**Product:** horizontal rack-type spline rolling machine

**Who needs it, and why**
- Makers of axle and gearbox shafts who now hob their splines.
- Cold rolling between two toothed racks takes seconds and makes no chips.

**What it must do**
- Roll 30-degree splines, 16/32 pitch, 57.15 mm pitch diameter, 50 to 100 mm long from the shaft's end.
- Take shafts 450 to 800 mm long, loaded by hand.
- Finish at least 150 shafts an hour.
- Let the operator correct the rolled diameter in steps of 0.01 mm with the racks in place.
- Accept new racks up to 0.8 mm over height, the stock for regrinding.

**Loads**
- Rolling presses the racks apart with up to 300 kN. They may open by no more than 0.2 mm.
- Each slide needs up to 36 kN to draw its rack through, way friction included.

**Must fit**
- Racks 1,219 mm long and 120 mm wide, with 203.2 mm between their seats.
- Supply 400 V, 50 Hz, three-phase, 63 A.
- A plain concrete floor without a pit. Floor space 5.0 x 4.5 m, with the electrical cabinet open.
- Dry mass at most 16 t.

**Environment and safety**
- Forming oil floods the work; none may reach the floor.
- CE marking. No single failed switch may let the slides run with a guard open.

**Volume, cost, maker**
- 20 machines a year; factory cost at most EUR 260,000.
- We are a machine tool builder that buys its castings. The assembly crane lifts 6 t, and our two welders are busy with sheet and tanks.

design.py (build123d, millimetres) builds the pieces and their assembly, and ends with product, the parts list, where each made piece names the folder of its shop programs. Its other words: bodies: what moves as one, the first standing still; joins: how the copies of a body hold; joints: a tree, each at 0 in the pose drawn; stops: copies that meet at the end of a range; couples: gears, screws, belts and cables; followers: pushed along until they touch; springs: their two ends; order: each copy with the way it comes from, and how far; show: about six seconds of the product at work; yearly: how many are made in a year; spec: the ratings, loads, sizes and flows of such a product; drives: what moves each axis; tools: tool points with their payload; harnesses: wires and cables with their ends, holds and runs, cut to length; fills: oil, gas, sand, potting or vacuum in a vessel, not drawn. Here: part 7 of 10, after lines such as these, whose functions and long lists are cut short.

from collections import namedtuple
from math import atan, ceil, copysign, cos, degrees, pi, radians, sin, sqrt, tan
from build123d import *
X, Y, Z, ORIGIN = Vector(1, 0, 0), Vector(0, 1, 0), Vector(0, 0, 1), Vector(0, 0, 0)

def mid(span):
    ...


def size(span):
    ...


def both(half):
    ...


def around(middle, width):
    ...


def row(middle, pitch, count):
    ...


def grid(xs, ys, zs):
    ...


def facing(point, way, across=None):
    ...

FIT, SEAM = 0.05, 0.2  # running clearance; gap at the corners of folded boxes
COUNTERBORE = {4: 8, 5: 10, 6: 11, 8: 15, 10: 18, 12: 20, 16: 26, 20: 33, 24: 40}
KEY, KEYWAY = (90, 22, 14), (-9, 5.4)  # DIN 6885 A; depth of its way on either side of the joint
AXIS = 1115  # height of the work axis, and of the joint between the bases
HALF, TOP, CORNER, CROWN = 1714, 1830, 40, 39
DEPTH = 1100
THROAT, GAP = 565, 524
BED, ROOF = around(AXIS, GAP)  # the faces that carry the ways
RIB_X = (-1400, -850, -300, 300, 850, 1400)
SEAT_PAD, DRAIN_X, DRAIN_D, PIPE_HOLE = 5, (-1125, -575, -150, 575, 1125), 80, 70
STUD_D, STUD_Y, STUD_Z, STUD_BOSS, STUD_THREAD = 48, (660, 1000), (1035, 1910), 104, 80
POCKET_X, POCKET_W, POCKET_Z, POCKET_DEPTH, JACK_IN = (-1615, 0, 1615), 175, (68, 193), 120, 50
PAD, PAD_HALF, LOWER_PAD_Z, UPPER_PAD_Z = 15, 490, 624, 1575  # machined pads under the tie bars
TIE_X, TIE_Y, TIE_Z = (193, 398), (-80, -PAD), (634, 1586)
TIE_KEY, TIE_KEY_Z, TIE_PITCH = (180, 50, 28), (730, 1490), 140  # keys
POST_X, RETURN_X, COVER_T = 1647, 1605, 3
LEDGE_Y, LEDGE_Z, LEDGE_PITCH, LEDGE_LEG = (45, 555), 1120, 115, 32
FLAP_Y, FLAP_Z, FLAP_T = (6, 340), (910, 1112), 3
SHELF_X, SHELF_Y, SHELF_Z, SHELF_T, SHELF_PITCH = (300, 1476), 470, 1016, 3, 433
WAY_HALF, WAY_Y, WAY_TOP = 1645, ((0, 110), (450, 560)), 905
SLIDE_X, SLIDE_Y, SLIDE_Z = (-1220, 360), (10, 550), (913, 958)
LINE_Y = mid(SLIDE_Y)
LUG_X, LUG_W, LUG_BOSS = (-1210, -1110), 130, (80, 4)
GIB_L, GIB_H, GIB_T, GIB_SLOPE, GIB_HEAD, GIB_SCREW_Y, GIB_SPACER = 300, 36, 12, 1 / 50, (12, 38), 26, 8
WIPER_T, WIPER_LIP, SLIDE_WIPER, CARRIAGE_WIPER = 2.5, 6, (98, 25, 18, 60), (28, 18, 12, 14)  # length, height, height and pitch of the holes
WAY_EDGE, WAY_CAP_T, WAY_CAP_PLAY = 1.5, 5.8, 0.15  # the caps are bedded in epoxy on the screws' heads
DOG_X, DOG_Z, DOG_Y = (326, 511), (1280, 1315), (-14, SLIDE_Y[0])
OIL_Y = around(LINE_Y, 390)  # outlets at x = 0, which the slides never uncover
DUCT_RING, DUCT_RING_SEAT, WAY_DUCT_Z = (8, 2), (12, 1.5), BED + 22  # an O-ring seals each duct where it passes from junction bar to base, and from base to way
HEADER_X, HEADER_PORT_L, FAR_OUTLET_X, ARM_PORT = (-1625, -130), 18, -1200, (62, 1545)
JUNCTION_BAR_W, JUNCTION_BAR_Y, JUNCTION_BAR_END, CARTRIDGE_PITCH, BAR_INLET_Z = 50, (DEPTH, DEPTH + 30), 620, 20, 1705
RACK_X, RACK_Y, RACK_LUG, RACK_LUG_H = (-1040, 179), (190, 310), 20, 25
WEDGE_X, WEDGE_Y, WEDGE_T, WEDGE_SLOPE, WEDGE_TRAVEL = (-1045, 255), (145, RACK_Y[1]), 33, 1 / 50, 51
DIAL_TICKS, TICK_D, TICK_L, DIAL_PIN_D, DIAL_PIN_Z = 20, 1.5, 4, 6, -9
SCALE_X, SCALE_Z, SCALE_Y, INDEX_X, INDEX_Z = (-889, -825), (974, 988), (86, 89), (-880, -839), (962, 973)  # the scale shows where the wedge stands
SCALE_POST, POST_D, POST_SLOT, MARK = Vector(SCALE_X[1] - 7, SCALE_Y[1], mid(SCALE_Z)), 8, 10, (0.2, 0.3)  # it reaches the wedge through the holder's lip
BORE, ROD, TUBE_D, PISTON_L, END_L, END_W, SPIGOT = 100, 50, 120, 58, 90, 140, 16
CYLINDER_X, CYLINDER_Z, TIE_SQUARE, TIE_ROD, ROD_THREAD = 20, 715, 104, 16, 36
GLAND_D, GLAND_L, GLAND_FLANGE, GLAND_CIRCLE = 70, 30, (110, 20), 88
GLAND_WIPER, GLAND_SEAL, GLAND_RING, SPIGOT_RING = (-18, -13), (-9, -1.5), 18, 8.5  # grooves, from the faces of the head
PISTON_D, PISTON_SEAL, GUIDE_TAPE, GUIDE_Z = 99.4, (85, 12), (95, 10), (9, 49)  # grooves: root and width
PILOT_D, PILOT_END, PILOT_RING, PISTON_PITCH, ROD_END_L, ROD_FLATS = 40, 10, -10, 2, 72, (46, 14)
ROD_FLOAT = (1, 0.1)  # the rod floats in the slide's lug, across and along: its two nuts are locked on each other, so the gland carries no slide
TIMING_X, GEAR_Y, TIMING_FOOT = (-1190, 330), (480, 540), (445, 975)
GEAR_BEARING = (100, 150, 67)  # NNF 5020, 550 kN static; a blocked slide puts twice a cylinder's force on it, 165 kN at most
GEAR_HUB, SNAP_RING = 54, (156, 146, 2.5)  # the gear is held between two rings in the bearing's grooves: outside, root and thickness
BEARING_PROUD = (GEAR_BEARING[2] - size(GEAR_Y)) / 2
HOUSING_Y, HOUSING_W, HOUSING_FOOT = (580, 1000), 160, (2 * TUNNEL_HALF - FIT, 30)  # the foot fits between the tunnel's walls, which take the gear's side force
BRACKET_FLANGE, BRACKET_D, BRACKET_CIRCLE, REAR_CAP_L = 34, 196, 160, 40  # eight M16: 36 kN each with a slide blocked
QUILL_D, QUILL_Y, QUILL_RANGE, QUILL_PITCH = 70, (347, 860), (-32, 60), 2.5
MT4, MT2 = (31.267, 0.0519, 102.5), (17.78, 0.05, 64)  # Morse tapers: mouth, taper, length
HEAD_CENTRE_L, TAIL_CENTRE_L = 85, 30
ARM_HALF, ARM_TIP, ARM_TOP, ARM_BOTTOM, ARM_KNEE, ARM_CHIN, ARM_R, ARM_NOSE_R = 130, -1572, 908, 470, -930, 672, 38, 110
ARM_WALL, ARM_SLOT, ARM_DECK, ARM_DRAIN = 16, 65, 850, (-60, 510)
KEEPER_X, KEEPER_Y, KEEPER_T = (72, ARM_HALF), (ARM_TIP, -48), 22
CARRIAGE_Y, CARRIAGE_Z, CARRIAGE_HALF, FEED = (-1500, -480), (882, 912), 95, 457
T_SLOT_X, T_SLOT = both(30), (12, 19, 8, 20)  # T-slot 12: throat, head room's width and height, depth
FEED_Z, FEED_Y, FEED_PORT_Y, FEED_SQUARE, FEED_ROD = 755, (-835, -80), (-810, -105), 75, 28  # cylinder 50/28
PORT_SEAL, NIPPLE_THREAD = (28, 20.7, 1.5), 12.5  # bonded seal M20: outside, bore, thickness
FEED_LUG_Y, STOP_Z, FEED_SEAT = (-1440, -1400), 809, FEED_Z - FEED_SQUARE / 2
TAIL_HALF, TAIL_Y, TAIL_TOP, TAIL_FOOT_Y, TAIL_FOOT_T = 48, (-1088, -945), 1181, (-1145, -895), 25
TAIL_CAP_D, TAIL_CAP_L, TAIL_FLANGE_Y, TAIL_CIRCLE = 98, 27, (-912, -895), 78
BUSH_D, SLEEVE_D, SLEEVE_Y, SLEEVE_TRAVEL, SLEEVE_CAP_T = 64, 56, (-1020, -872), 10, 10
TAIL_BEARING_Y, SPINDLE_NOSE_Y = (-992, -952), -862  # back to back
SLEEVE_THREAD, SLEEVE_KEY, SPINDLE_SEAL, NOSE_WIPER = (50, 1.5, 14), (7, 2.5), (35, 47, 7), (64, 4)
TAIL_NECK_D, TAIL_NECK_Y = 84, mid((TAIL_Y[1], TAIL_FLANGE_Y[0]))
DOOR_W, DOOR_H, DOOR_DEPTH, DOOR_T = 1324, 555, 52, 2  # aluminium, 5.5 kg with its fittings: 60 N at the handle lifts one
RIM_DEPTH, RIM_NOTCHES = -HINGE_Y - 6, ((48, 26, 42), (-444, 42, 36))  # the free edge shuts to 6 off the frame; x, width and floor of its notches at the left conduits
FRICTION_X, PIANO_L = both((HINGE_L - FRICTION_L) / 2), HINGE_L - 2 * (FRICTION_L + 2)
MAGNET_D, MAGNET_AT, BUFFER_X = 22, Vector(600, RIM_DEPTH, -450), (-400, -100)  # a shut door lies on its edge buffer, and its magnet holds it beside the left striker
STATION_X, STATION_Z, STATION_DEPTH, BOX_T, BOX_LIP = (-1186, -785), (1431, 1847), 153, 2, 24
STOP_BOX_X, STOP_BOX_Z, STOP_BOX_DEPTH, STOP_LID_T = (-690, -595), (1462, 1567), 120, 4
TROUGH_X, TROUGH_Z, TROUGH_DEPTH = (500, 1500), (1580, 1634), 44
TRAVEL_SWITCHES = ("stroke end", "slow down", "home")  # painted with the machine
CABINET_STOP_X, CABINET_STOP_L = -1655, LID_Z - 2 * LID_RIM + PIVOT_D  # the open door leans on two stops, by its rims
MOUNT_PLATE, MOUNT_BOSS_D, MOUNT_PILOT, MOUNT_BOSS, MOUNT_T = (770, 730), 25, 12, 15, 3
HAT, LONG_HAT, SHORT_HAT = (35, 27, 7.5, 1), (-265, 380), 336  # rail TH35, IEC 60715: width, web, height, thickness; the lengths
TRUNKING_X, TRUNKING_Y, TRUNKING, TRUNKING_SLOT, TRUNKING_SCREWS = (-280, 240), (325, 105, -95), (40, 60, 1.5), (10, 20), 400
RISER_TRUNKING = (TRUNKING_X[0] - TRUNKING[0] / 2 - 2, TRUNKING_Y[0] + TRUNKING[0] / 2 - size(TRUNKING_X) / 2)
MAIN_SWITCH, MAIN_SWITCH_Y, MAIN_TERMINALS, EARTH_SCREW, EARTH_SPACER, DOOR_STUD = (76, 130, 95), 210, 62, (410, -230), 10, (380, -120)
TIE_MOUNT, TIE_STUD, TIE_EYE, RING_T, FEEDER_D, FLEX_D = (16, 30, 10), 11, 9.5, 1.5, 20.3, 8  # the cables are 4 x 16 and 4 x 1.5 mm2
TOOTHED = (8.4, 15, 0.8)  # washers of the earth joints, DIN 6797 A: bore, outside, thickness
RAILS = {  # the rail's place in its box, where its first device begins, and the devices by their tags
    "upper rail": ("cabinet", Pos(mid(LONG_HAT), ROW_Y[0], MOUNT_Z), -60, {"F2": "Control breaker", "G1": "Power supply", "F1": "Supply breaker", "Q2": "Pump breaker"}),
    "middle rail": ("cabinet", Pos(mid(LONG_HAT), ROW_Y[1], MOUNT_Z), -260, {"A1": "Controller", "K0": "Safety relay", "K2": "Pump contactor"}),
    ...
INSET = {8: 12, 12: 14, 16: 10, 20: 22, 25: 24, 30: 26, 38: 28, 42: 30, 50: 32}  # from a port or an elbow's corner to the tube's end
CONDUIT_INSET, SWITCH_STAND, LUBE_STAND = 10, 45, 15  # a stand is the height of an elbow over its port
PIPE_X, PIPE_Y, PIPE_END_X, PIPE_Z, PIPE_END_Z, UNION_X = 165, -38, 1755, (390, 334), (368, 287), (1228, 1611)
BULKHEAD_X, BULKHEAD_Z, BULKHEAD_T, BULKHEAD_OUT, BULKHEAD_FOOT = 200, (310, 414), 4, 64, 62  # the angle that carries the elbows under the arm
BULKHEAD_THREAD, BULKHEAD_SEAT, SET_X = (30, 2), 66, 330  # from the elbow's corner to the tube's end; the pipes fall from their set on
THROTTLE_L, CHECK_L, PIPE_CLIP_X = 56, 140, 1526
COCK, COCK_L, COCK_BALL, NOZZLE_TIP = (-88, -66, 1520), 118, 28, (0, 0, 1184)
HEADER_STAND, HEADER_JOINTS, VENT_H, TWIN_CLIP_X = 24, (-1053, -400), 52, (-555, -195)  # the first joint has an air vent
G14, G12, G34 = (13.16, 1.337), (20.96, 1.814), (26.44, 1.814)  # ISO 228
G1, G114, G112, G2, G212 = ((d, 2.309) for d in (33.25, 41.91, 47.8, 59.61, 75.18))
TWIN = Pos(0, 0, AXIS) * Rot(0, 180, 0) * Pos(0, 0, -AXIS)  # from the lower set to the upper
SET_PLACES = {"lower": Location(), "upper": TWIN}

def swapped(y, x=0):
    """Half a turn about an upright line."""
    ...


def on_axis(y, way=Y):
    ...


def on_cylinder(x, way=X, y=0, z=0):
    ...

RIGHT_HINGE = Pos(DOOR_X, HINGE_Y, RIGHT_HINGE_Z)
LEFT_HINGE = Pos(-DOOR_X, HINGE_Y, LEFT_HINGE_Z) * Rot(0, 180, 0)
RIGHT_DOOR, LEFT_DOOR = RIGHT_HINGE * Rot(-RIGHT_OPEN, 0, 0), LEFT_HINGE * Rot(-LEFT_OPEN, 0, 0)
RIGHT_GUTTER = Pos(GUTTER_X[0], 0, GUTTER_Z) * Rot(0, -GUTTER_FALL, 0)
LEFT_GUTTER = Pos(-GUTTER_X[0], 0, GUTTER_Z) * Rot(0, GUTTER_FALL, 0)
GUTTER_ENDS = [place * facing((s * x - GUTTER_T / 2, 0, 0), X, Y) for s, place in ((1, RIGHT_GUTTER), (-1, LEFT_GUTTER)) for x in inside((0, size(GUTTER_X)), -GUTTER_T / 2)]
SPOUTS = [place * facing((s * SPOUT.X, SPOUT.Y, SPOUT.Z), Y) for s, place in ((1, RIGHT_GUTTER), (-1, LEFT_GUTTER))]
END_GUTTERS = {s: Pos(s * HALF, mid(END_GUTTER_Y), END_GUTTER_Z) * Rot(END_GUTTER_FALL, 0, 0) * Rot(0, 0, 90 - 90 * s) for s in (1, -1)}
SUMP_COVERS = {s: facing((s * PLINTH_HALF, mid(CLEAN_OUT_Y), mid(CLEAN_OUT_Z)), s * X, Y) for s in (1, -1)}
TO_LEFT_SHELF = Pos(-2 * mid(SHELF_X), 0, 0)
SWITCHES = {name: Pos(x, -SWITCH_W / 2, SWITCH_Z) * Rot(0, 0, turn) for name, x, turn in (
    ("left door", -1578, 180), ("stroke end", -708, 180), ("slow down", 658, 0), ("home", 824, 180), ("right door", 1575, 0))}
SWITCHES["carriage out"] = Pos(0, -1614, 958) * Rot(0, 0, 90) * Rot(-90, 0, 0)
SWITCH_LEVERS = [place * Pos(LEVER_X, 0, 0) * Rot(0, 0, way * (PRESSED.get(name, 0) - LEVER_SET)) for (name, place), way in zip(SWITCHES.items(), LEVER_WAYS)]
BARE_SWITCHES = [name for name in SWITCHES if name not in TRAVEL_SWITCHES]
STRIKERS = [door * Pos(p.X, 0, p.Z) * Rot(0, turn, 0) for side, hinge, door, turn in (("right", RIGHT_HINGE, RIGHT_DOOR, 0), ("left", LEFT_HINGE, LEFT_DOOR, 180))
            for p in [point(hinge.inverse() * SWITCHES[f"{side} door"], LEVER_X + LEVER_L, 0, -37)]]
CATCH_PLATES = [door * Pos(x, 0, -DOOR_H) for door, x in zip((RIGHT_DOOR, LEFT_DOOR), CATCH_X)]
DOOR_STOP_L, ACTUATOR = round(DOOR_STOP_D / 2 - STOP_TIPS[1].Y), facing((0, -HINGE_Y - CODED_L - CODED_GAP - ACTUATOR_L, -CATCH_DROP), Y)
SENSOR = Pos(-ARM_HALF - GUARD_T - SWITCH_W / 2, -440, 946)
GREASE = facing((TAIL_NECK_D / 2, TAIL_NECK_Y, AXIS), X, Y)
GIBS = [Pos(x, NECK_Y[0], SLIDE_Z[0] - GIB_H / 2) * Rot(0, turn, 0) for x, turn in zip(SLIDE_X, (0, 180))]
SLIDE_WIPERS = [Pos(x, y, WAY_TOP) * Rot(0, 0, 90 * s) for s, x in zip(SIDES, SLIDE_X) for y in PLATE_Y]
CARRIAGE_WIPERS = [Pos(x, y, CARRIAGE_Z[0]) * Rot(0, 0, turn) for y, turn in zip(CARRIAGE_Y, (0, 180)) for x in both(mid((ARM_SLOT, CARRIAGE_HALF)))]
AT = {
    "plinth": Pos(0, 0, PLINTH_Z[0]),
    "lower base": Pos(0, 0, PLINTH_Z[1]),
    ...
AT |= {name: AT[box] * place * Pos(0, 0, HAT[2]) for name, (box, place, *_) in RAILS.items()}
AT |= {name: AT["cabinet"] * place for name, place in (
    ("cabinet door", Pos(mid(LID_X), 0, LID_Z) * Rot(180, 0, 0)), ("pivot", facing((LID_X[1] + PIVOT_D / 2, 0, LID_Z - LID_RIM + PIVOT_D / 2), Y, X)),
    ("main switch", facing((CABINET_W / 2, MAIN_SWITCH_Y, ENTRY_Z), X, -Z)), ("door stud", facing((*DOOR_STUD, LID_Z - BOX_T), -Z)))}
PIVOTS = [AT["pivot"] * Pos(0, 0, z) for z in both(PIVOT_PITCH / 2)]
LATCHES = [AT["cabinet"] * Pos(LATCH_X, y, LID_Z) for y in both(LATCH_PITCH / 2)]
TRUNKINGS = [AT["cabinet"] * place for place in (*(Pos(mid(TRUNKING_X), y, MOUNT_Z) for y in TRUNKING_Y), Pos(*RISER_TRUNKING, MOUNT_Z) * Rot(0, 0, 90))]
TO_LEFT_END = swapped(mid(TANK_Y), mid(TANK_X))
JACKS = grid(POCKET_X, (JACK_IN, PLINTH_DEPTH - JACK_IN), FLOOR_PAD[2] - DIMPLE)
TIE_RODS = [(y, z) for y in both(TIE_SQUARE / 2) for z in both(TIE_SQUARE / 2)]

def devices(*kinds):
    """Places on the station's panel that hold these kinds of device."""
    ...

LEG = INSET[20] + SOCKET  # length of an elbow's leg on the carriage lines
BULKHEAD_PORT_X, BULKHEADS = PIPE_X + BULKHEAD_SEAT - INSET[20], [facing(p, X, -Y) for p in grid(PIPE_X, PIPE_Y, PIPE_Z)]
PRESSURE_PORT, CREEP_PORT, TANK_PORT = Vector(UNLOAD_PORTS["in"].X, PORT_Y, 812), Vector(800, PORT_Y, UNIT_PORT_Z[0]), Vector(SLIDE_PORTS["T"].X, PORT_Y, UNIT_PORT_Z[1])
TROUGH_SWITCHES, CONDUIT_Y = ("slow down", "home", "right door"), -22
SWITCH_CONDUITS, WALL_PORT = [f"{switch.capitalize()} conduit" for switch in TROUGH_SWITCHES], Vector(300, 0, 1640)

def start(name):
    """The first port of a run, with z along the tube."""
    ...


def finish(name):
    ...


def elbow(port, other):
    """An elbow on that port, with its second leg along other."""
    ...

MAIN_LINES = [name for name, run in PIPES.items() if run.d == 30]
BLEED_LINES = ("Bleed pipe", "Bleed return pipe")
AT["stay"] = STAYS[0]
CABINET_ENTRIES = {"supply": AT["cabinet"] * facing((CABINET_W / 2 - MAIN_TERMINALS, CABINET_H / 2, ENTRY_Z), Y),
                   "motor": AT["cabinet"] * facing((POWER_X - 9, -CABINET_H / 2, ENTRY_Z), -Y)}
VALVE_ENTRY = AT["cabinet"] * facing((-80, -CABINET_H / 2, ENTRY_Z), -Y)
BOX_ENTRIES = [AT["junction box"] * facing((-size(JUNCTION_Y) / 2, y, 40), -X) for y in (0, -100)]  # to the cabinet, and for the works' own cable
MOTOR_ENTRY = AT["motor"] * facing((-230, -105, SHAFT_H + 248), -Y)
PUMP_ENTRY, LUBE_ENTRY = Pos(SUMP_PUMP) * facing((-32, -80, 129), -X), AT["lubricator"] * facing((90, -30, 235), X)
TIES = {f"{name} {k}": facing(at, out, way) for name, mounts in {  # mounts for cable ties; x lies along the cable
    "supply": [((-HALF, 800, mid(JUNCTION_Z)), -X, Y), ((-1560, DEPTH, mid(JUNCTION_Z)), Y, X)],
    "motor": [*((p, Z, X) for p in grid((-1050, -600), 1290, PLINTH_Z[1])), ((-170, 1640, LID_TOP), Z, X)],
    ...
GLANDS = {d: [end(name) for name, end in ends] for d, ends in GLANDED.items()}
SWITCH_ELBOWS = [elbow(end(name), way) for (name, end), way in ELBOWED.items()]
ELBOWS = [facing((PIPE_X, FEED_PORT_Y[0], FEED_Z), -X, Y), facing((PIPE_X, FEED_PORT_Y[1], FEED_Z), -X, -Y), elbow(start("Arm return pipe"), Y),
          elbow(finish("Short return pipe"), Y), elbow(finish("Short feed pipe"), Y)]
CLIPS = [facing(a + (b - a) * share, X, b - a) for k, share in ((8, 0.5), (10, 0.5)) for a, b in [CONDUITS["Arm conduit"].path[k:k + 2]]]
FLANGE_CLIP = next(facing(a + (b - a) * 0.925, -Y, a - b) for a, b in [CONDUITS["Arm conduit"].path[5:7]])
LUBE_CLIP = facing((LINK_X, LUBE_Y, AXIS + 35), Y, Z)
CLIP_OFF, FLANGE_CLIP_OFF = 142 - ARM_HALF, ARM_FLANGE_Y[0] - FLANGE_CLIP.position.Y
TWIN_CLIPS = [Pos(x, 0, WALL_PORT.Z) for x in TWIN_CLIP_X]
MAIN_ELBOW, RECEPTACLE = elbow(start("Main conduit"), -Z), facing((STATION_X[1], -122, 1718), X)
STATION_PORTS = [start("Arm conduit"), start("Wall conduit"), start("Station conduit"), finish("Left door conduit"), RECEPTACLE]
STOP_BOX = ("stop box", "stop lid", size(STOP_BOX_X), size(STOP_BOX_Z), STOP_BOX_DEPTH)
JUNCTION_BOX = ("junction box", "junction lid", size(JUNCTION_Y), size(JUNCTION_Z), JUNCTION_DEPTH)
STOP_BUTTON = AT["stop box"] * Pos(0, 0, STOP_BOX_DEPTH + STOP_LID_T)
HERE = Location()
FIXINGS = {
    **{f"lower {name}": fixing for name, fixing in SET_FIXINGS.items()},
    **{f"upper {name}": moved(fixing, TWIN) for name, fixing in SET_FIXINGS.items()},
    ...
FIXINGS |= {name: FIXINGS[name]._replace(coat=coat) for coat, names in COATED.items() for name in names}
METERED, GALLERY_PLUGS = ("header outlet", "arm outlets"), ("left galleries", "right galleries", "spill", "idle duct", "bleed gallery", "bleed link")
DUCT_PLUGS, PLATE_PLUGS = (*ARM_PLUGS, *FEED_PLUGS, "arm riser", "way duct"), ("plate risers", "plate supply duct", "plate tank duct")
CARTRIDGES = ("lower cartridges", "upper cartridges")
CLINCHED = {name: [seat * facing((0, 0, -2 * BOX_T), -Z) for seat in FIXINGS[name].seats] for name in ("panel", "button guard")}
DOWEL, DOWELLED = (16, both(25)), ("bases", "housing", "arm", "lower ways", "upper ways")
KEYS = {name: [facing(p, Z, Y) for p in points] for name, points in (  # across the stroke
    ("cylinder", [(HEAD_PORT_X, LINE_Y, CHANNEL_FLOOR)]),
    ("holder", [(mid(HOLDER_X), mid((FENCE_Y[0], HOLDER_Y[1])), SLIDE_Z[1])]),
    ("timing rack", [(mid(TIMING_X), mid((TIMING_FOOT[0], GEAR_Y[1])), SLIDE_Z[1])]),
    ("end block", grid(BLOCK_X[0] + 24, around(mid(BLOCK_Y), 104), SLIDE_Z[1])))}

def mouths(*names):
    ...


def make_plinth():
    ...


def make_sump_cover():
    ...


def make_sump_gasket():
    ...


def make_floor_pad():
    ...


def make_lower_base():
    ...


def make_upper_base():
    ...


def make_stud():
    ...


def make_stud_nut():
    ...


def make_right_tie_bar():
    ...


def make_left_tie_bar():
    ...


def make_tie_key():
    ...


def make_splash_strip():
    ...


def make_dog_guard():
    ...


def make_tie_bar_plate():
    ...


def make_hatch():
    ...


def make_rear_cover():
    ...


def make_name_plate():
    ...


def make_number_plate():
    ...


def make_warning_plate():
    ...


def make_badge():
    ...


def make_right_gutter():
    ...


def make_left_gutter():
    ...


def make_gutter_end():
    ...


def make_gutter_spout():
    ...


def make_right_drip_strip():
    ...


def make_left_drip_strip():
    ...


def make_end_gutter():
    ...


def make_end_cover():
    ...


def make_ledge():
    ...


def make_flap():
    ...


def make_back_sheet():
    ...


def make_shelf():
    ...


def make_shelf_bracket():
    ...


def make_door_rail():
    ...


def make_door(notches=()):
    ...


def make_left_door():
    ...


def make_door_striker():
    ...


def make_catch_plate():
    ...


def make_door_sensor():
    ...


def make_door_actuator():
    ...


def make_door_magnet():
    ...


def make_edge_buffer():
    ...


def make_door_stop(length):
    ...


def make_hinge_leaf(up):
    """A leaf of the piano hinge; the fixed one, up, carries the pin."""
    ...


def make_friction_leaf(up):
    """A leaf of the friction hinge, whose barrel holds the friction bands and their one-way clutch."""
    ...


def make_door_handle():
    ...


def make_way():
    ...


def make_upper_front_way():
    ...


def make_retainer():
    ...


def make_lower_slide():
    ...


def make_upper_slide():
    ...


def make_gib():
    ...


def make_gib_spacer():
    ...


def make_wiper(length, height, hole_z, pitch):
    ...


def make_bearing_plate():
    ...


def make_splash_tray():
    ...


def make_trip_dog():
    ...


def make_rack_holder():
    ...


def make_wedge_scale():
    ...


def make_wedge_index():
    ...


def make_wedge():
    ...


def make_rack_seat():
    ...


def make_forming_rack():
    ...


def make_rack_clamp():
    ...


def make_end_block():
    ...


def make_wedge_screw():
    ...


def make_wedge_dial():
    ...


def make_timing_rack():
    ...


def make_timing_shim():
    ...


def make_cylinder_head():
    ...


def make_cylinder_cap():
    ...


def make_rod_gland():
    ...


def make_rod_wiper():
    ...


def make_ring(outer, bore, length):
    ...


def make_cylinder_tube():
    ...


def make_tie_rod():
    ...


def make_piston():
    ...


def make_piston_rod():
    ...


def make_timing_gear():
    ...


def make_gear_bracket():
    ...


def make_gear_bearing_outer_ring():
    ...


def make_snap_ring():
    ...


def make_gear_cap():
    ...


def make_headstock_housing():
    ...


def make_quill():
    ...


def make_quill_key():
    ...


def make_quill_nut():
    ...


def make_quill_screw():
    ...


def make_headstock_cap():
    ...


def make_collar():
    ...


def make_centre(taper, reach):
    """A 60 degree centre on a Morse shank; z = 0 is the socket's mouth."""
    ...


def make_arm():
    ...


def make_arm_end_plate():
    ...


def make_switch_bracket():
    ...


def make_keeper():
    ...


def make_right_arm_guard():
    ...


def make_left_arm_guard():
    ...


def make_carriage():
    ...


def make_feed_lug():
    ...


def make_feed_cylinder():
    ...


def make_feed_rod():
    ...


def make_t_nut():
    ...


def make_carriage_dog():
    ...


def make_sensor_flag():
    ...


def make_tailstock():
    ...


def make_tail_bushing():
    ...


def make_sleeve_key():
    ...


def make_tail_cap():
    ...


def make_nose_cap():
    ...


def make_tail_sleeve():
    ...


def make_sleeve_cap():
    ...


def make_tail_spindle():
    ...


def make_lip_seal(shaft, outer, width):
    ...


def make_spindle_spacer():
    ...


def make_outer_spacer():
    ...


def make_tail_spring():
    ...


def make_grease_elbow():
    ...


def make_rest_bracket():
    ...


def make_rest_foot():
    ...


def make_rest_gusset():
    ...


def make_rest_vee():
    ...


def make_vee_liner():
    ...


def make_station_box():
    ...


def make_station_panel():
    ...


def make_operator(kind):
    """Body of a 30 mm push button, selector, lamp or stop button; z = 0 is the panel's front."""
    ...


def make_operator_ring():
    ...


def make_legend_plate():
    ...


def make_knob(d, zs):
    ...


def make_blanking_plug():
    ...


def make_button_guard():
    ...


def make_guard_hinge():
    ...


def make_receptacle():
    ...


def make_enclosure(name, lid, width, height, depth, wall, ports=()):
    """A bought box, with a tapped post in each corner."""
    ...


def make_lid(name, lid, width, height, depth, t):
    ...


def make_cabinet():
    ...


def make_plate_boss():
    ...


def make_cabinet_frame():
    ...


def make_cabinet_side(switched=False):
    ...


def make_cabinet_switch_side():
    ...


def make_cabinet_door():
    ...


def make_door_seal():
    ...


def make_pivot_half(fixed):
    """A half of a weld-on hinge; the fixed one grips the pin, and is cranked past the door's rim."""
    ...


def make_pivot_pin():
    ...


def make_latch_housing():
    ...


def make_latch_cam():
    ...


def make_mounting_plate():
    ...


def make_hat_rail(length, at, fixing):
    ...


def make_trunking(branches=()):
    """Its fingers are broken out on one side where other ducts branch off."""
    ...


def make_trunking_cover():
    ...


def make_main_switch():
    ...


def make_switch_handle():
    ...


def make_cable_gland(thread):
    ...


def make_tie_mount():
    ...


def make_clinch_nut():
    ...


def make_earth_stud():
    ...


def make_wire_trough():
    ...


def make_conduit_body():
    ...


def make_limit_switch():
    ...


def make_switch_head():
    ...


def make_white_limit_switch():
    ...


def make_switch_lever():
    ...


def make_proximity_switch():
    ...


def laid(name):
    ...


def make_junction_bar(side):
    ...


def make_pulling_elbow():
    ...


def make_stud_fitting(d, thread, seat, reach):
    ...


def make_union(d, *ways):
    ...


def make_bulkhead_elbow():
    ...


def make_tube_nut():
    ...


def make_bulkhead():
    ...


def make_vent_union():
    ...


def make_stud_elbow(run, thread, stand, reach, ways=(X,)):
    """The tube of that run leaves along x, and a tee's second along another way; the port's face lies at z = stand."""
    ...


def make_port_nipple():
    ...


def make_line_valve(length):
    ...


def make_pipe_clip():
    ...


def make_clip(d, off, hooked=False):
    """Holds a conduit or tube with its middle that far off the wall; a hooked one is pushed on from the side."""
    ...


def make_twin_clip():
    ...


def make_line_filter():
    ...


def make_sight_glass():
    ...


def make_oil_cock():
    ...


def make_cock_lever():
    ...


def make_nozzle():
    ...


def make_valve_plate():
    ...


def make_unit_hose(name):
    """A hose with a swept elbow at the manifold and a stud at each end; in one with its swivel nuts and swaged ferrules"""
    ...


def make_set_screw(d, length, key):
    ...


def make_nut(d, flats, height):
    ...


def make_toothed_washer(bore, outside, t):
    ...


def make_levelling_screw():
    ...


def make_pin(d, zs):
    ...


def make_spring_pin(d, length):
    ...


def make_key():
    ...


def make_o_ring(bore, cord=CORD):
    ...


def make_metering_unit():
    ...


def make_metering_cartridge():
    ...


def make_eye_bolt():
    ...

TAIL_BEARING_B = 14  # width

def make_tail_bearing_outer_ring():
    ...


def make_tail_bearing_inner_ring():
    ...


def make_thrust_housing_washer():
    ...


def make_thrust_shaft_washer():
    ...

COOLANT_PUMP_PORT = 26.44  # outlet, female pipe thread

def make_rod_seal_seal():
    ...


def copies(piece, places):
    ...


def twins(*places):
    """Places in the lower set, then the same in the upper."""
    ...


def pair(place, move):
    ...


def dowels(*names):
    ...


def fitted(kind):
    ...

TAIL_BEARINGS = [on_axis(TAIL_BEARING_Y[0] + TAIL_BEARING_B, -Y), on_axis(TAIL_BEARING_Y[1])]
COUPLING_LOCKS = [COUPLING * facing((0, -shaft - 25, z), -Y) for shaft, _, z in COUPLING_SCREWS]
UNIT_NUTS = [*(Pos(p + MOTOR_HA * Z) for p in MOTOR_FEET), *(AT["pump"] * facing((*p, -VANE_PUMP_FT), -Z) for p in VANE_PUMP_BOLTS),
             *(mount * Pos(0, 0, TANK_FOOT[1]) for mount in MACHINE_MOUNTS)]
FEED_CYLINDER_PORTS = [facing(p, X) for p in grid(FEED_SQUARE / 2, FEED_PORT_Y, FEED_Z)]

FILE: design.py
DUCT_RINGS = [place * Pos(0, 0, DUCT_RING_SEAT[1] / 2) for place in (
    *twins(*(Pos(0, y, BED) for y in OIL_Y)), TWIN * Pos(-HEADER_X[0], OIL_Y[0], BED), *(mouth * Pos(0, 0, -size(JUNCTION_BAR_Y)) for mouth in mouths(*CARTRIDGES)))]

if __name__ == "__main__":
    assembly = Compound(children=[
        AT["plinth"] * make_plinth(),  # Plinth
        *copies(make_floor_pad(), [Pos(p.X, p.Y, 0) * Rot(0, 0, 180 if p.Y > DEPTH else 0) for p in JACKS]),  # Floor pad
        *copies(make_levelling_screw(), [Pos(p + 90 * Z) for p in JACKS]),  # Levelling screw
        *copies(make_nut(30, 46, 15), [Pos(p.X, p.Y, POCKET_Z[0]) for p in JACKS]),  # Levelling nut
        mouths("sump glass")[0] * make_sight_glass(),  # Sight glass
        *copies(make_sump_gasket(), SUMP_COVERS.values()),  # Sump gasket
        *copies(make_sump_cover(), SUMP_COVERS.values()),  # Sump cover
        *copies(make_set_screw(G34[0], 12, 12), [*mouths(*GALLERY_PLUGS), *pair(mouths("tank drain")[0], TO_LEFT_END), *mouths("sump plug")]),  # Pipe plug
        AT["lower base"] * make_lower_base(),  # Lower base
        AT["upper base"] * make_upper_base(),  # Upper base
        *dowels(*DOWELLED),  # Dowel
        *copies(make_metering_unit(), mouths(*METERED)),  # Metering unit
        *copies(make_metering_cartridge(), mouths(*CARTRIDGES)),  # Metering cartridge
        AT["lower junction bar"] * make_junction_bar("lower"),  # Lower junction bar
        AT["upper junction bar"] * make_junction_bar("upper"),  # Upper junction bar
        laid("Gear oil tube"),  # Gear oil tube
        *copies(make_set_screw(10, 8, 5), mouths(*DUCT_PLUGS)),  # Duct plug
        *copies(make_stud(), [Pos(p) for p in grid(RIB_X, STUD_Y, STUD_Z[0])]),  # Stud
        *copies(make_stud_nut(), [Pos(p) for p in grid(RIB_X, STUD_Y, TOP + SEAT_PAD)]),  # Stud nut
        *copies(make_eye_bolt(), [Pos(mouth.position) for mouth in mouths("eye bolts")]),  # Eye bolt
        AT["right tie bar"] * make_right_tie_bar(),  # Right tie bar
        AT["left tie bar"] * make_left_tie_bar(),  # Left tie bar
        *copies(make_tie_key(), [Pos(p) for p in grid(both(mid(TIE_X)), -PAD, TIE_KEY_Z)]),  # Tie key
        AT["splash strip"] * make_splash_strip(),  # Splash strip
        AT["dog guard"] * make_dog_guard(),  # Dog guard
        AT["tie bar plate"] * make_tie_bar_plate(),  # Tie bar plate
        AT["hatch"] * make_hatch(),  # Hatch
        AT["rear cover"] * make_rear_cover(),  # Rear cover
        AT["name plate"] * make_name_plate(),  # Name plate
        AT["number plate"] * make_number_plate(),  # Number plate
        AT["warning plate"] * make_warning_plate(),  # Warning plate
        AT["badge"] * make_badge(),  # Badge
        RIGHT_GUTTER * make_right_gutter(),  # Right gutter
        LEFT_GUTTER * make_left_gutter(),  # Left gutter
        *copies(make_gutter_end(), GUTTER_ENDS),  # Gutter end
        *copies(make_gutter_spout(), SPOUTS),  # Gutter spout
        RIGHT_GUTTER * make_right_drip_strip(),  # Right drip strip
        LEFT_GUTTER * make_left_drip_strip(),  # Left drip strip
        *copies(make_end_gutter(), END_GUTTERS.values()),  # End gutter
        *copies(make_end_cover(), twins(AT["end cover"])),  # End cover
        *copies(make_ledge(), pair(AT["ledge"], swapped(mid(LEDGE_Y)))),  # Ledge
        *copies(make_flap(), pair(AT["flap"], Pos(-2 * POST_X - FLAP_T, 0, 0))),  # Flap
        *copies(make_back_sheet(), pair(AT["back sheet"], swapped(THROAT - COVER_T / 2))),  # Back sheet
        *copies(make_shelf(), pair(AT["shelf"], TO_LEFT_SHELF)),  # Shelf
        *copies(make_shelf_bracket(), [side * AT["shelf"] * Pos(x, 0, 0) for side in (HERE, TO_LEFT_SHELF) for x in row(0, SHELF_PITCH, 3)]),  # Shelf bracket
        *copies(make_door_rail(), (RIGHT_HINGE, LEFT_HINGE)),  # Door rail
        RIGHT_DOOR * make_door(),  # Door
        LEFT_DOOR * make_left_door(),  # Left door
        *copies(make_door_striker(), STRIKERS),  # Door striker
        *copies(make_catch_plate(), CATCH_PLATES),  # Catch plate
        *copies(make_door_sensor(), mouths("door sensors")),  # Door sensor
        *copies(make_door_actuator(), [plate * ACTUATOR for plate in CATCH_PLATES]),  # Door actuator
        *copies(make_door_magnet(), [door * facing(MAGNET_AT, Y) for door in (RIGHT_DOOR, LEFT_DOOR)]),  # Door magnet
        *copies(make_edge_buffer(), [door * Pos(mid(BUFFER_X), RIM_DEPTH, DOOR_T / 2 - DOOR_H) for door in (RIGHT_DOOR, LEFT_DOOR)]),  # Edge buffer
        *copies(make_friction_leaf(1), [hinge * Pos(x, 0) for hinge in (RIGHT_HINGE, LEFT_HINGE) for x in FRICTION_X]),  # Fixed friction leaf
        *copies(make_friction_leaf(-1), [door * Pos(x, 0) for door in (RIGHT_DOOR, LEFT_DOOR) for x in FRICTION_X]),  # Moving friction leaf
        *copies(make_door_stop(DOOR_STOP_L), mouths("door stops")),  # Door stop
        *copies(make_door_stop(CABINET_STOP_L), mouths("cabinet stops")),  # Cabinet door stop
        *copies(make_hinge_leaf(1), (RIGHT_HINGE, LEFT_HINGE)),  # Fixed hinge leaf
        *copies(make_hinge_leaf(-1), (RIGHT_DOOR, LEFT_DOOR)),  # Moving hinge leaf
        *copies(make_door_handle(), (RIGHT_DOOR, LEFT_DOOR)),  # Door handle
        *copies(make_way(), [*twins(swapped(LINE_Y) * AT["way"]), AT["way"]]),  # Way
        *copies(make_o_ring(*DUCT_RING), DUCT_RINGS),  # Duct O-ring
        *copies(make_pin(COUNTERBORE[16] - WAY_CAP_PLAY, (-WAY_CAP_T, 0)), [Pos(seat.position.X, seat.position.Y, WAY_TOP - SEAM) for seat in FIXINGS["lower ways"].seats]),  # Way cap
        TWIN * AT["way"] * make_upper_front_way(),  # Upper front way
        *copies(make_retainer(), twins(*pair(AT["retainer"], swapped(LINE_Y)))),  # Retainer
        AT["slide"] * make_lower_slide(),  # Lower slide
        TWIN * AT["slide"] * make_upper_slide(),  # Upper slide
        *copies(make_bearing_plate(), twins(*pair(AT["bearing plate"], swapped(LINE_Y, mid(SLIDE_X))))),  # Bearing plate
        *copies(make_gib(), twins(*GIBS)),  # Gib
        *copies(make_gib_spacer(), [seat * Pos(0, 0, -GIB_HEAD[0] - GIB_SPACER) for side in SET_PLACES for seat in FIXINGS[f"{side} gibs"].seats]),  # Gib spacer
        *copies(make_wiper(*SLIDE_WIPER), twins(*SLIDE_WIPERS)),  # Slide wiper
        *copies(make_key(), twins(*(seat * Pos(0, 0, KEYWAY[0]) for seats in KEYS.values() for seat in seats))),  # Thrust key
        AT["tray"] * make_splash_tray(),  # Splash tray
        *copies(make_trip_dog(), pair(AT["dog"], Pos(size(DOG_X), 0, 0))),  # Trip dog
        *copies(make_rack_holder(), twins(AT["holder"])),  # Rack holder
        *copies(make_wedge(), twins(AT["wedge"])),  # Wedge
        *copies(make_rack_seat(), twins(AT["wedge"])),  # Rack seat
        *copies(make_forming_rack(), twins(AT["rack"])),  # Forming rack
        *copies(make_rack_clamp(), twins(*pair(AT["rack"], swapped(mid(RACK_Y), mid(RACK_X))))),  # Rack clamp
        *copies(make_end_block(), twins(AT["end block"])),  # End block
        *copies(make_wedge_screw(), twins(AT["wedge screw"])),  # Wedge screw
        *copies(make_wedge_dial(), twins(AT["wedge screw"])),  # Wedge dial
        *copies(make_spring_pin(DIAL_PIN_D, 50), twins(AT["wedge screw"] * facing((-25, 0, DIAL_PIN_Z), X))),  # Dial pin
        *copies(make_wedge_scale(), twins(AT["scale"])),  # Wedge scale
        *copies(make_ring(POST_D, 5.3, WEDGE_Y[0] + FIT - SCALE_Y[1]), twins(facing(SCALE_POST, Y))),  # Scale spacer
        *copies(make_wedge_index(), twins(AT["index"])),  # Wedge index
        *copies(make_timing_rack(), twins(AT["timing rack"])),  # Timing rack
        *copies(make_timing_shim(), twins(AT["timing rack"])),  # Timing shim
        *copies(make_cylinder_head(), twins(AT["head"])),  # Cylinder head
        *copies(make_cylinder_cap(), twins(AT["cap"])),  # Cylinder cap
        *copies(make_cylinder_tube(), twins(AT["head"])),  # Cylinder tube
        *copies(make_tie_rod(), twins(*(AT["head"] * Pos(*p) for p in TIE_RODS))),  # Tie rod
        *copies(make_nut(16, 24, 14.8), (*twins(*(AT["cap"] * Pos(*p, END_L) for p in TIE_RODS)), facing((0, ARM_TIP, STOP_Z), -Y), *UNIT_NUTS)),  # Nut M16
        *copies(make_piston(), twins(AT["piston"])),  # Piston
        *copies(make_piston_rod(), twins(AT["piston"])),  # Piston rod
        *copies(make_set_screw(8, 25, 4), (*twins(AT["piston"] * facing((ROD_THREAD / 2 + 25, 0, GUIDE_Z[1]), X)), *COUPLING_LOCKS)),  # Set screw M8x25
        *copies(make_ring(BORE - SEAM, GUIDE_TAPE[0], GUIDE_TAPE[1] - 0.3), twins(*(AT["piston"] * Pos(0, 0, z - GUIDE_TAPE[1] / 2) for z in GUIDE_Z))),  # Guide tape
        *copies(make_o_ring(PILOT_D - 6), twins(AT["piston"] * Pos(0, 0, PILOT_RING))),  # Piston O-ring
        *copies(make_o_ring(BORE - 6), twins(AT["head"] * Pos(0, 0, SPIGOT_RING), AT["cap"] * Pos(0, 0, -SPIGOT_RING))),  # Tube O-ring
        *copies(make_o_ring(GLAND_D - 6), twins(AT["gland"] * Pos(0, 0, GLAND_RING))),  # Gland O-ring
        *copies(make_rod_gland(), twins(AT["gland"])),  # Rod gland
        *copies(make_rod_wiper(), twins(AT["gland"])),  # Rod wiper
        *copies(make_ring(66, 37, 5), twins(on_cylinder(LUG_X[0] - ROD_FLOAT[1], -X))),  # Rod washer
        *copies(make_nut(36, 55, 31), twins(*(on_cylinder(LUG_X[0] - ROD_FLOAT[1] - under, -X) for under in (5, 36)))),  # Rod nut
        *copies(make_rod_seal_seal(), twins(AT["gland"] * Pos(0, 0, GLAND_SEAL[0] + 0.25))),  # Rod seal

        *copies(make_ring(BORE + 2, *PISTON_SEAL), twins(AT["piston"] * Pos(0, 0, (PISTON_L - PISTON_SEAL[1]) / 2))),  # Piston seal
        AT["gear bracket"] * make_timing_gear(),  # Timing gear
        AT["gear bracket"] * make_gear_bracket(),  # Gear bracket
        AT["gear bracket"] * make_gear_cap(),  # Gear cap
        on_axis(GEAR_Y[0] - BEARING_PROUD) * make_ring(116, GEAR_BEARING[0], GEAR_BEARING[2]),  # Gear bearing inner ring
        on_axis(mid(GEAR_Y)) * make_gear_bearing_outer_ring(),  # Gear bearing outer ring
        *copies(make_snap_ring(), [on_axis(y) for y in around(mid(GEAR_Y), GEAR_HUB + SNAP_RING[2])]),  # Gear snap ring
        AT["housing"] * make_headstock_housing(),  # Headstock housing
        AT["quill"] * make_quill(),  # Quill
        AT["quill key"] * make_quill_key(),  # Quill key
        AT["quill nut"] * make_quill_nut(),  # Quill nut
        AT["rear cap"] * make_quill_screw(),  # Quill screw
        AT["rear cap"] * make_headstock_cap(),  # Headstock cap
        on_axis(HOUSING_Y[1] + REAR_CAP_L - 25) * make_ring(24, 20 + FIT, 25),  # Screw bush
        AT["collar"] * make_collar(),  # Clamp ring
        AT["collar"] * facing((20, 0, 7.5), X) * make_set_screw(6, 10, 3),  # Set screw M6x10
        on_axis(HOUSING_Y[1], -Y) * make_thrust_housing_washer(),  # Thrust housing washer
        on_axis(HOUSING_Y[1], -Y) * make_thrust_shaft_washer(),  # Thrust shaft washer
        on_axis(QUILL_Y[0], -Y) * make_centre(MT4, HEAD_CENTRE_L),  # Head centre
        AT["arm"] * make_arm(),  # Arm
        *copies(make_set_screw(G114[0], ARM_WALL, 22), mouths("core plug", "tank gallery")),  # Core plug
        AT["end plate"] * make_arm_end_plate(),  # Arm end plate
        AT["switch bracket"] * make_switch_bracket(),  # Switch bracket
        *copies(make_keeper(), pair(AT["keeper"], swapped(mid(KEEPER_Y)))),  # Keeper
        AT["guard"] * make_right_arm_guard(),  # Right arm guard
        AT["left guard"] * make_left_arm_guard(),  # Left arm guard
        AT["carriage"] * make_carriage(),  # Carriage
        *copies(make_wiper(*CARRIAGE_WIPER), CARRIAGE_WIPERS),  # Carriage wiper
        AT["feed lug"] * make_feed_lug(),  # Feed lug
        AT["feed cylinder"] * make_feed_cylinder(),  # Feed cylinder
        facing((0, FEED_Y[0], FEED_Z), Y) * make_feed_rod(),  # Feed rod
        facing((0, FEED_LUG_Y[0], FEED_Z), -Y) * make_nut(20, 30, 18),  # Feed rod nut
        facing((0, FEED_LUG_Y[0], STOP_Z), Y) * make_pin(16, (-180, 0)),  # Stop screw
        *copies(make_t_nut(), [Pos(seat.position.X, seat.position.Y, CARRIAGE_Z[1] - T_SLOT[3] + T_SLOT[2]) for name in ("tailstock", "rest", "trip") for seat in FIXINGS[name].seats]),  # T-nut
        *copies(make_ring(20, 10.5, 2), [seat * Pos(0, 0, -2) for seat in FIXINGS["tailstock"].seats]),  # Washer M10
        AT["trip"] * make_carriage_dog(),  # Carriage dog
        AT["flag"] * make_sensor_flag(),  # Sensor flag
        AT["tailstock"] * make_tailstock(),  # Tailstock
        *dowels("tailstock"),  # Tailstock dowel
        AT["tail bushing"] * make_tail_bushing(),  # Tail bushing
        facing((SLEEVE_KEY[1] - 0.6 - SLEEVE_D / 2, TAIL_NECK_Y, AXIS), -X) * make_sleeve_key(),  # Sleeve key
        AT["tail cap"] * make_tail_cap(),  # Tail cap
        AT["nose cap"] * make_nose_cap(),  # Nose cap
        AT["nose cap"] * make_lip_seal(SLEEVE_D, *NOSE_WIPER),  # Sleeve wiper
        AT["tail sleeve"] * make_tail_sleeve(),  # Tail sleeve
        on_axis(SLEEVE_Y[1], -Y) * make_lip_seal(*SPINDLE_SEAL),  # Spindle seal
        AT["tail sleeve"] * make_sleeve_cap(),  # Sleeve cap
        on_axis(TAIL_Y[0] - TAIL_CAP_L, -Y) * make_nut(12, 18, 6),  # Sleeve nut
        on_axis(TAIL_Y[0]) * make_tail_spring(),  # Tail spring
        on_axis(SPINDLE_NOSE_Y) * make_tail_spindle(),  # Tail spindle
        on_axis(TAIL_BEARING_Y[0] + TAIL_BEARING_B) * make_spindle_spacer(),  # Spindle spacer
        on_axis(TAIL_BEARING_Y[0] + TAIL_BEARING_B) * make_outer_spacer(),  # Outer spacer
        *copies(make_tail_bearing_outer_ring(), TAIL_BEARINGS),  # Tail bearing outer ring
        *copies(make_tail_bearing_inner_ring(), TAIL_BEARINGS),  # Tail bearing inner ring
        on_axis(TAIL_BEARING_Y[0], -Y) * make_ring(32, 20, 7.6),  # Spindle nut
        on_axis(SPINDLE_NOSE_Y) * make_centre(MT2, TAIL_CENTRE_L),  # Tail centre
        GREASE * make_grease_elbow(),  # Grease elbow
        AT["rest"] * make_rest_bracket(),  # Rest bracket
        AT["rest"] * make_rest_foot(),  # Rest foot
        AT["rest"] * make_rest_gusset(),  # Rest gusset
        AT["vee"] * make_rest_vee(),  # Rest vee
        AT["vee"] * make_vee_liner(),  # Vee liner
        AT["station"] * make_station_box(),  # Station box
        AT["panel"] * make_station_panel(),  # Station panel
        AT["button guard"] * make_button_guard(),  # Button guard
        AT["button guard"] * make_guard_hinge(),  # Guard hinge
        *copies(make_operator("button"), devices("button")),  # Push button
        *copies(make_operator("selector"), devices("selector")),  # Selector
        *copies(make_operator("lamp"), devices("lamp")),  # Lamp
        *copies(make_knob(29, (12, 36)), devices("green lamp")),  # Green lens
        *copies(make_knob(29, (12, 36)), devices("red lamp")),  # Red lens
        *copies(make_knob(29, (12, 36)), devices("amber lamp")),  # Amber lens
        *copies(make_knob(29, (12, 36)), devices("white lamp")),  # White lens
        *copies(make_legend_plate(), (*devices("button", "selector", "lamp"), STOP_BUTTON)),  # Legend plate
        *copies(make_operator_ring(), (*devices("button", "selector", "lamp"), STOP_BUTTON)),  # Operator ring
        *copies(make_blanking_plug(), devices("blank")),  # Blanking plug
        STOP_BUTTON * make_operator("stop"),  # Stop button
        STOP_BUTTON * make_knob(45, (22, 36)),  # Stop button head
        RECEPTACLE * make_receptacle(),  # Receptacle
        AT["stop box"] * make_enclosure(*STOP_BOX, 4, [finish("Stroke end conduit")]),  # Stop box
        AT["stop box"] * make_lid(*STOP_BOX, STOP_LID_T),  # Stop box lid
        AT["junction box"] * make_enclosure(*JUNCTION_BOX, BOX_T),  # Junction box
        AT["junction box"] * make_lid(*JUNCTION_BOX, BOX_T),  # Junction box lid
        AT["cabinet"] * make_cabinet(),  # Cabinet
        AT["cabinet"] * Rot(0, 0, 180) * make_cabinet_side(),  # Cabinet side
        AT["cabinet"] * make_cabinet_switch_side(),  # Cabinet switch side
        AT["cabinet"] * make_cabinet_frame(),  # Cabinet frame
        AT["cabinet door"] * make_cabinet_door(),  # Cabinet door
        AT["cabinet"] * make_door_seal(),  # Door seal
        *copies(make_pivot_half(True), PIVOTS),  # Fixed hinge half
        *copies(make_pivot_half(False), PIVOTS),  # Moving hinge half
        *copies(make_pivot_pin(), PIVOTS),  # Hinge pin
        *copies(make_latch_housing(), LATCHES),  # Latch housing
        *copies(make_latch_cam(), LATCHES),  # Latch cam
        *copies(make_nut(22, 27, 5), [latch * Pos(0, 0, -BOX_T - 5) for latch in LATCHES]),  # Latch nut
        AT["door stud"] * make_earth_stud(),  # Earth stud
        AT["door stud"] * Pos(0, 0, 4 + RING_T + TOOTHED[2]) * make_nut(8, 13, 6.8),  # Nut M8
        *copies(make_plate_boss(), [seat * Pos(0, 0, -MOUNT_T - MOUNT_BOSS) for seat in FIXINGS["mounting plate"].seats]),  # Plate boss
        AT["cabinet"] * make_mounting_plate(),  # Mounting plate
        *copies(make_hat_rail(size(LONG_HAT), "upper rail", "long rails"), [AT[name] for name in list(RAILS)[:3]]),  # Long rail
        *copies(make_hat_rail(SHORT_HAT, "station rail", "station rail"), [AT[name] for name in list(RAILS)[3:]]),  # Short rail
        *copies(make_trunking(), TRUNKINGS[:-1]),  # Wiring duct
        TRUNKINGS[-1] * make_trunking([y - RISER_TRUNKING[1] for y in TRUNKING_Y]),  # Riser duct
        *copies(make_trunking_cover(), TRUNKINGS),  # Duct cover
        AT["main switch"] * make_main_switch(),  # Main switch
        AT["main switch"] * make_switch_handle(),  # Switch handle
        *fitted("Line contactor"),  # Line contactor
        *fitted("Soft starter"),  # Soft starter
        *fitted("Pump breaker"),  # Pump breaker
        *fitted("Pump contactor"),  # Pump contactor
        *fitted("Supply breaker"),  # Supply breaker
        *fitted("Control breaker"),  # Control breaker
        *fitted("Power supply"),  # Power supply
        *fitted("Safety relay"),  # Safety relay
        *fitted("Controller"),  # Controller
        *fitted("Bus coupler"),  # Bus coupler
        *fitted("Panel module"),  # Panel module
        *fitted("Input module"),  # Input module
        *fitted("Terminal strip"),  # Terminal strip
        *fitted("Supply terminals"),  # Supply terminals
        *fitted("Earth block"),  # Earth block
        AT["cabinet"] * Pos(*EARTH_SCREW, BOX_T) * make_ring(18, 8.4, EARTH_SPACER),  # Earth spacer
        *copies(make_toothed_washer(*TOOTHED), (AT["cabinet"] * Pos(*EARTH_SCREW, BOX_T + EARTH_SPACER + RING_T), AT["door stud"] * Pos(0, 0, 4 + RING_T))),  # Toothed washer M8
        VALVE_ENTRY * make_cable_gland(40),  # Cable gland M40
        *copies(make_cable_gland(32), [*CABINET_ENTRIES.values(), *BOX_ENTRIES, MOTOR_ENTRY]),  # Cable gland M32
        *copies(make_nut(32, 36, 6), [entry * Pos(0, 0, -BOX_T - 6) for entry in (*CABINET_ENTRIES.values(), *BOX_ENTRIES)]),  # Lock nut M32
        *copies(make_cable_gland(16), (PUMP_ENTRY, LUBE_ENTRY)),  # Cable gland M16
        *copies(make_tie_mount(), TIES.values()),  # Tie mount
        *copies(make_clinch_nut(), CLINCHED["panel"] + CLINCHED["button guard"]),  # Clinch nut M5
        AT["trough"] * make_wire_trough(),  # Wire trough
        Pos(170, CONDUIT_Y, mid(TROUGH_Z)) * make_conduit_body(),  # Conduit body
        *copies(make_limit_switch(), [SWITCHES[name] for name in BARE_SWITCHES]),  # Limit switch
        *copies(make_switch_head(), [SWITCHES[name] for name in BARE_SWITCHES]),  # Switch head
        *copies(make_white_limit_switch(), [SWITCHES[name] for name in TRAVEL_SWITCHES]),  # White limit switch
        *copies(make_switch_lever(), SWITCH_LEVERS),  # Switch lever
        SENSOR * make_proximity_switch(),  # Proximity switch
        *copies(make_stud_fitting(16, 20, CONDUIT_INSET, 8), GLANDS[16]),  # Gland 16
        *copies(make_stud_fitting(20, 20, CONDUIT_INSET, 8), GLANDS[20]),  # Gland 20
        laid("Arm conduit"),  # Arm conduit
        laid("Wall conduit"),  # Wall conduit
        laid("Station conduit"),  # Station conduit
        laid("Trough conduit"),  # Trough conduit
        laid("Sensor conduit"),  # Sensor conduit
        laid("Left door conduit"),  # Left door conduit
        laid("Stroke end conduit"),  # Stroke end conduit
        *copies(laid(SWITCH_CONDUITS[0]), [SWITCHES[name] * SWITCHES[TROUGH_SWITCHES[0]].inverse() for name in TROUGH_SWITCHES]),  # Switch conduit
        laid("Arm feed pipe"),  # Arm feed pipe
        laid("Arm return pipe"),  # Arm return pipe
        laid("Long return pipe"),  # Long return pipe
        laid("Short return pipe"),  # Short return pipe
        laid("Long feed pipe"),  # Long feed pipe
        laid("Short feed pipe"),  # Short feed pipe
        laid("Side return pipe"),  # Side return pipe
        laid("Side feed pipe"),  # Side feed pipe
        laid("Lower forming pipe"),  # Lower forming pipe
        laid("Lower return pipe"),  # Lower return pipe
        laid("Hose feed pipe"),  # Hose feed pipe
        laid("Upper forming pipe"),  # Upper forming pipe
        laid("Upper return pipe"),  # Upper return pipe
        Pos(PRESSURE_PORT) * make_unit_hose("Pressure hose"),  # Pressure hose
        Pos(CREEP_PORT) * make_unit_hose("Creep hose"),  # Creep hose
        Pos(TANK_PORT) * make_unit_hose("Tank hose"),  # Tank hose
        laid("Cooler pipe"),  # Cooler pipe
        laid("Bleed pipe"),  # Bleed pipe
        laid("Bleed return pipe"),  # Bleed return pipe
        laid("Sump pipe"),  # Sump pipe
        laid("Forming oil pipe"),  # Forming oil pipe
        laid("Main conduit"),  # Main conduit
        laid("Left header"),  # Left header
        laid("Middle header"),  # Middle header
        laid("Right header"),  # Right header
        laid("Arm lube line"),  # Arm lube line
        laid("Lube feed line"),  # Lube feed line
        laid("Lube link"),  # Lube link
        laid("Lube cross line"),  # Lube cross line
        laid("Lube drop line"),  # Lube drop line
        *copies(make_stud_fitting(30, G1[0], INSET[30], 18), [end(name) for name in MAIN_LINES for end in (start, finish)]),  # Main fitting
        *copies(make_stud_fitting(20, G12[0], INSET[20], 14), (finish("Side return pipe"), finish("Side feed pipe"))),  # Feed fitting
        *copies(make_union(20, X, Z), ELBOWS[:3]),  # Arm elbow
        *copies(make_union(20, X, Z), ELBOWS[3:]),  # Plinth elbow
        AT["bulkhead"] * make_bulkhead(),  # Bulkhead
        *copies(make_bulkhead_elbow(), BULKHEADS),  # Bulkhead elbow
        *copies(make_nut(BULKHEAD_THREAD[0], 41, 8), [place * Pos(0, 0, BULKHEAD_X + BULKHEAD_T - PIPE_X) for place in BULKHEADS]),  # Bulkhead nut
        *copies(make_tube_nut(), [place * Pos(0, 0, BULKHEAD_SEAT) for place in BULKHEADS]),  # Tube nut
        *copies(make_union(20, Z, -Z), [start("Arm feed pipe"), start("Right header")]),  # Pipe union
        *copies(make_union(20, Z, -Z), (start("Short return pipe"), start("Short feed pipe"))),  # Plinth union
        *copies(make_port_nipple(), FEED_CYLINDER_PORTS),  # Port nipple
        *copies(make_ring(*PORT_SEAL), FEED_CYLINDER_PORTS),  # Port seal
        facing((PIPE_X, FEED_PORT_Y[0] + LEG, FEED_Z), Y) * make_line_valve(CHECK_L),  # Feed throttle
        facing((PIPE_X, FEED_PORT_Y[1] - LEG, FEED_Z), -Y) * make_line_valve(THROTTLE_L),  # Return throttle
        AT["pipe clip"] * make_pipe_clip(),  # Pipe clip
        *copies(make_clip(20, CLIP_OFF), CLIPS),  # Conduit clip
        FLANGE_CLIP * make_clip(20, FLANGE_CLIP_OFF),  # Stand-off clip
        LUBE_CLIP * make_clip(8, LUBE_STAND, hooked=True),  # Tube clip
        *copies(make_twin_clip(), TWIN_CLIPS),  # Twin clip
        MAIN_ELBOW * make_pulling_elbow(),  # Main conduit elbow
        finish("Main conduit") * make_stud_fitting(42, 40, INSET[42], 10),  # Main conduit hub
        *copies(make_stud_elbow("Left header", 20, HEADER_STAND, 14), (elbow(start("Left header"), -Z), elbow(finish("Right header"), -Z))),  # Header elbow
        Pos(start("Middle header").position) * make_vent_union(),  # Header vent
        elbow(start("Sump pipe"), -X) * make_stud_elbow("Sump pipe", COOLANT_PUMP_PORT, 35, 12),  # Sump pump elbow
        Pos(finish("Sump pipe").position) * make_line_filter(),  # Line filter
        *copies(make_stud_fitting(25, G34[0], INSET[25], 16), (finish("Sump pipe"), start("Forming oil pipe"), *map(start, BLEED_LINES))),  # Line fitting
        *copies(make_stud_elbow("Arm conduit", 20, SWITCH_STAND, 8), SWITCH_ELBOWS),  # Switch elbow
        *copies(make_stud_elbow("Arm lube line", 10, LUBE_STAND, 8), [*(elbow(end("Arm lube line"), Y) for end in (start, finish)), elbow(start("Gear oil tube"), Z)]),  # Lube elbow
        *copies(make_stud_elbow("Lube cross line", 10, LUBE_STAND, 8, (X, -X)), [elbow(end("Lube cross line"), -Y) for end in (start, finish)]),  # Lube tee
        *copies(make_stud_fitting(8, 10, INSET[8], 8), (start("Lube feed line"), finish("Lube drop line"), start("Lube link"), finish("Lube link"))),  # Lube fitting
        *copies(make_nut(20, 24, 3), [port * Pos(0, 0, -BOX_T - 3) for port in STATION_PORTS]),  # Lock nut M20
        *copies(make_nut(40, 46, 5), [port * Pos(0, 0, -BOX_T - 5) for port in (Pos(*tuple(MAIN_ELBOW.position)[:2], STATION_Z[1]), finish("Main conduit"), VALVE_ENTRY)]),  # Lock nut M40
        Pos(COCK) * make_oil_cock(),  # Oil cock
        Pos(COCK) * make_cock_lever(),  # Cock lever
        Pos(COCK) * Pos(0, 0, -COCK_L) * make_nozzle(),  # Nozzle
        AT["valve plate"] * make_valve_plate(),  # Valve plate
        *copies(make_set_screw(G14[0], 10, 7), mouths(*PLATE_PLUGS)),  # Plate plug
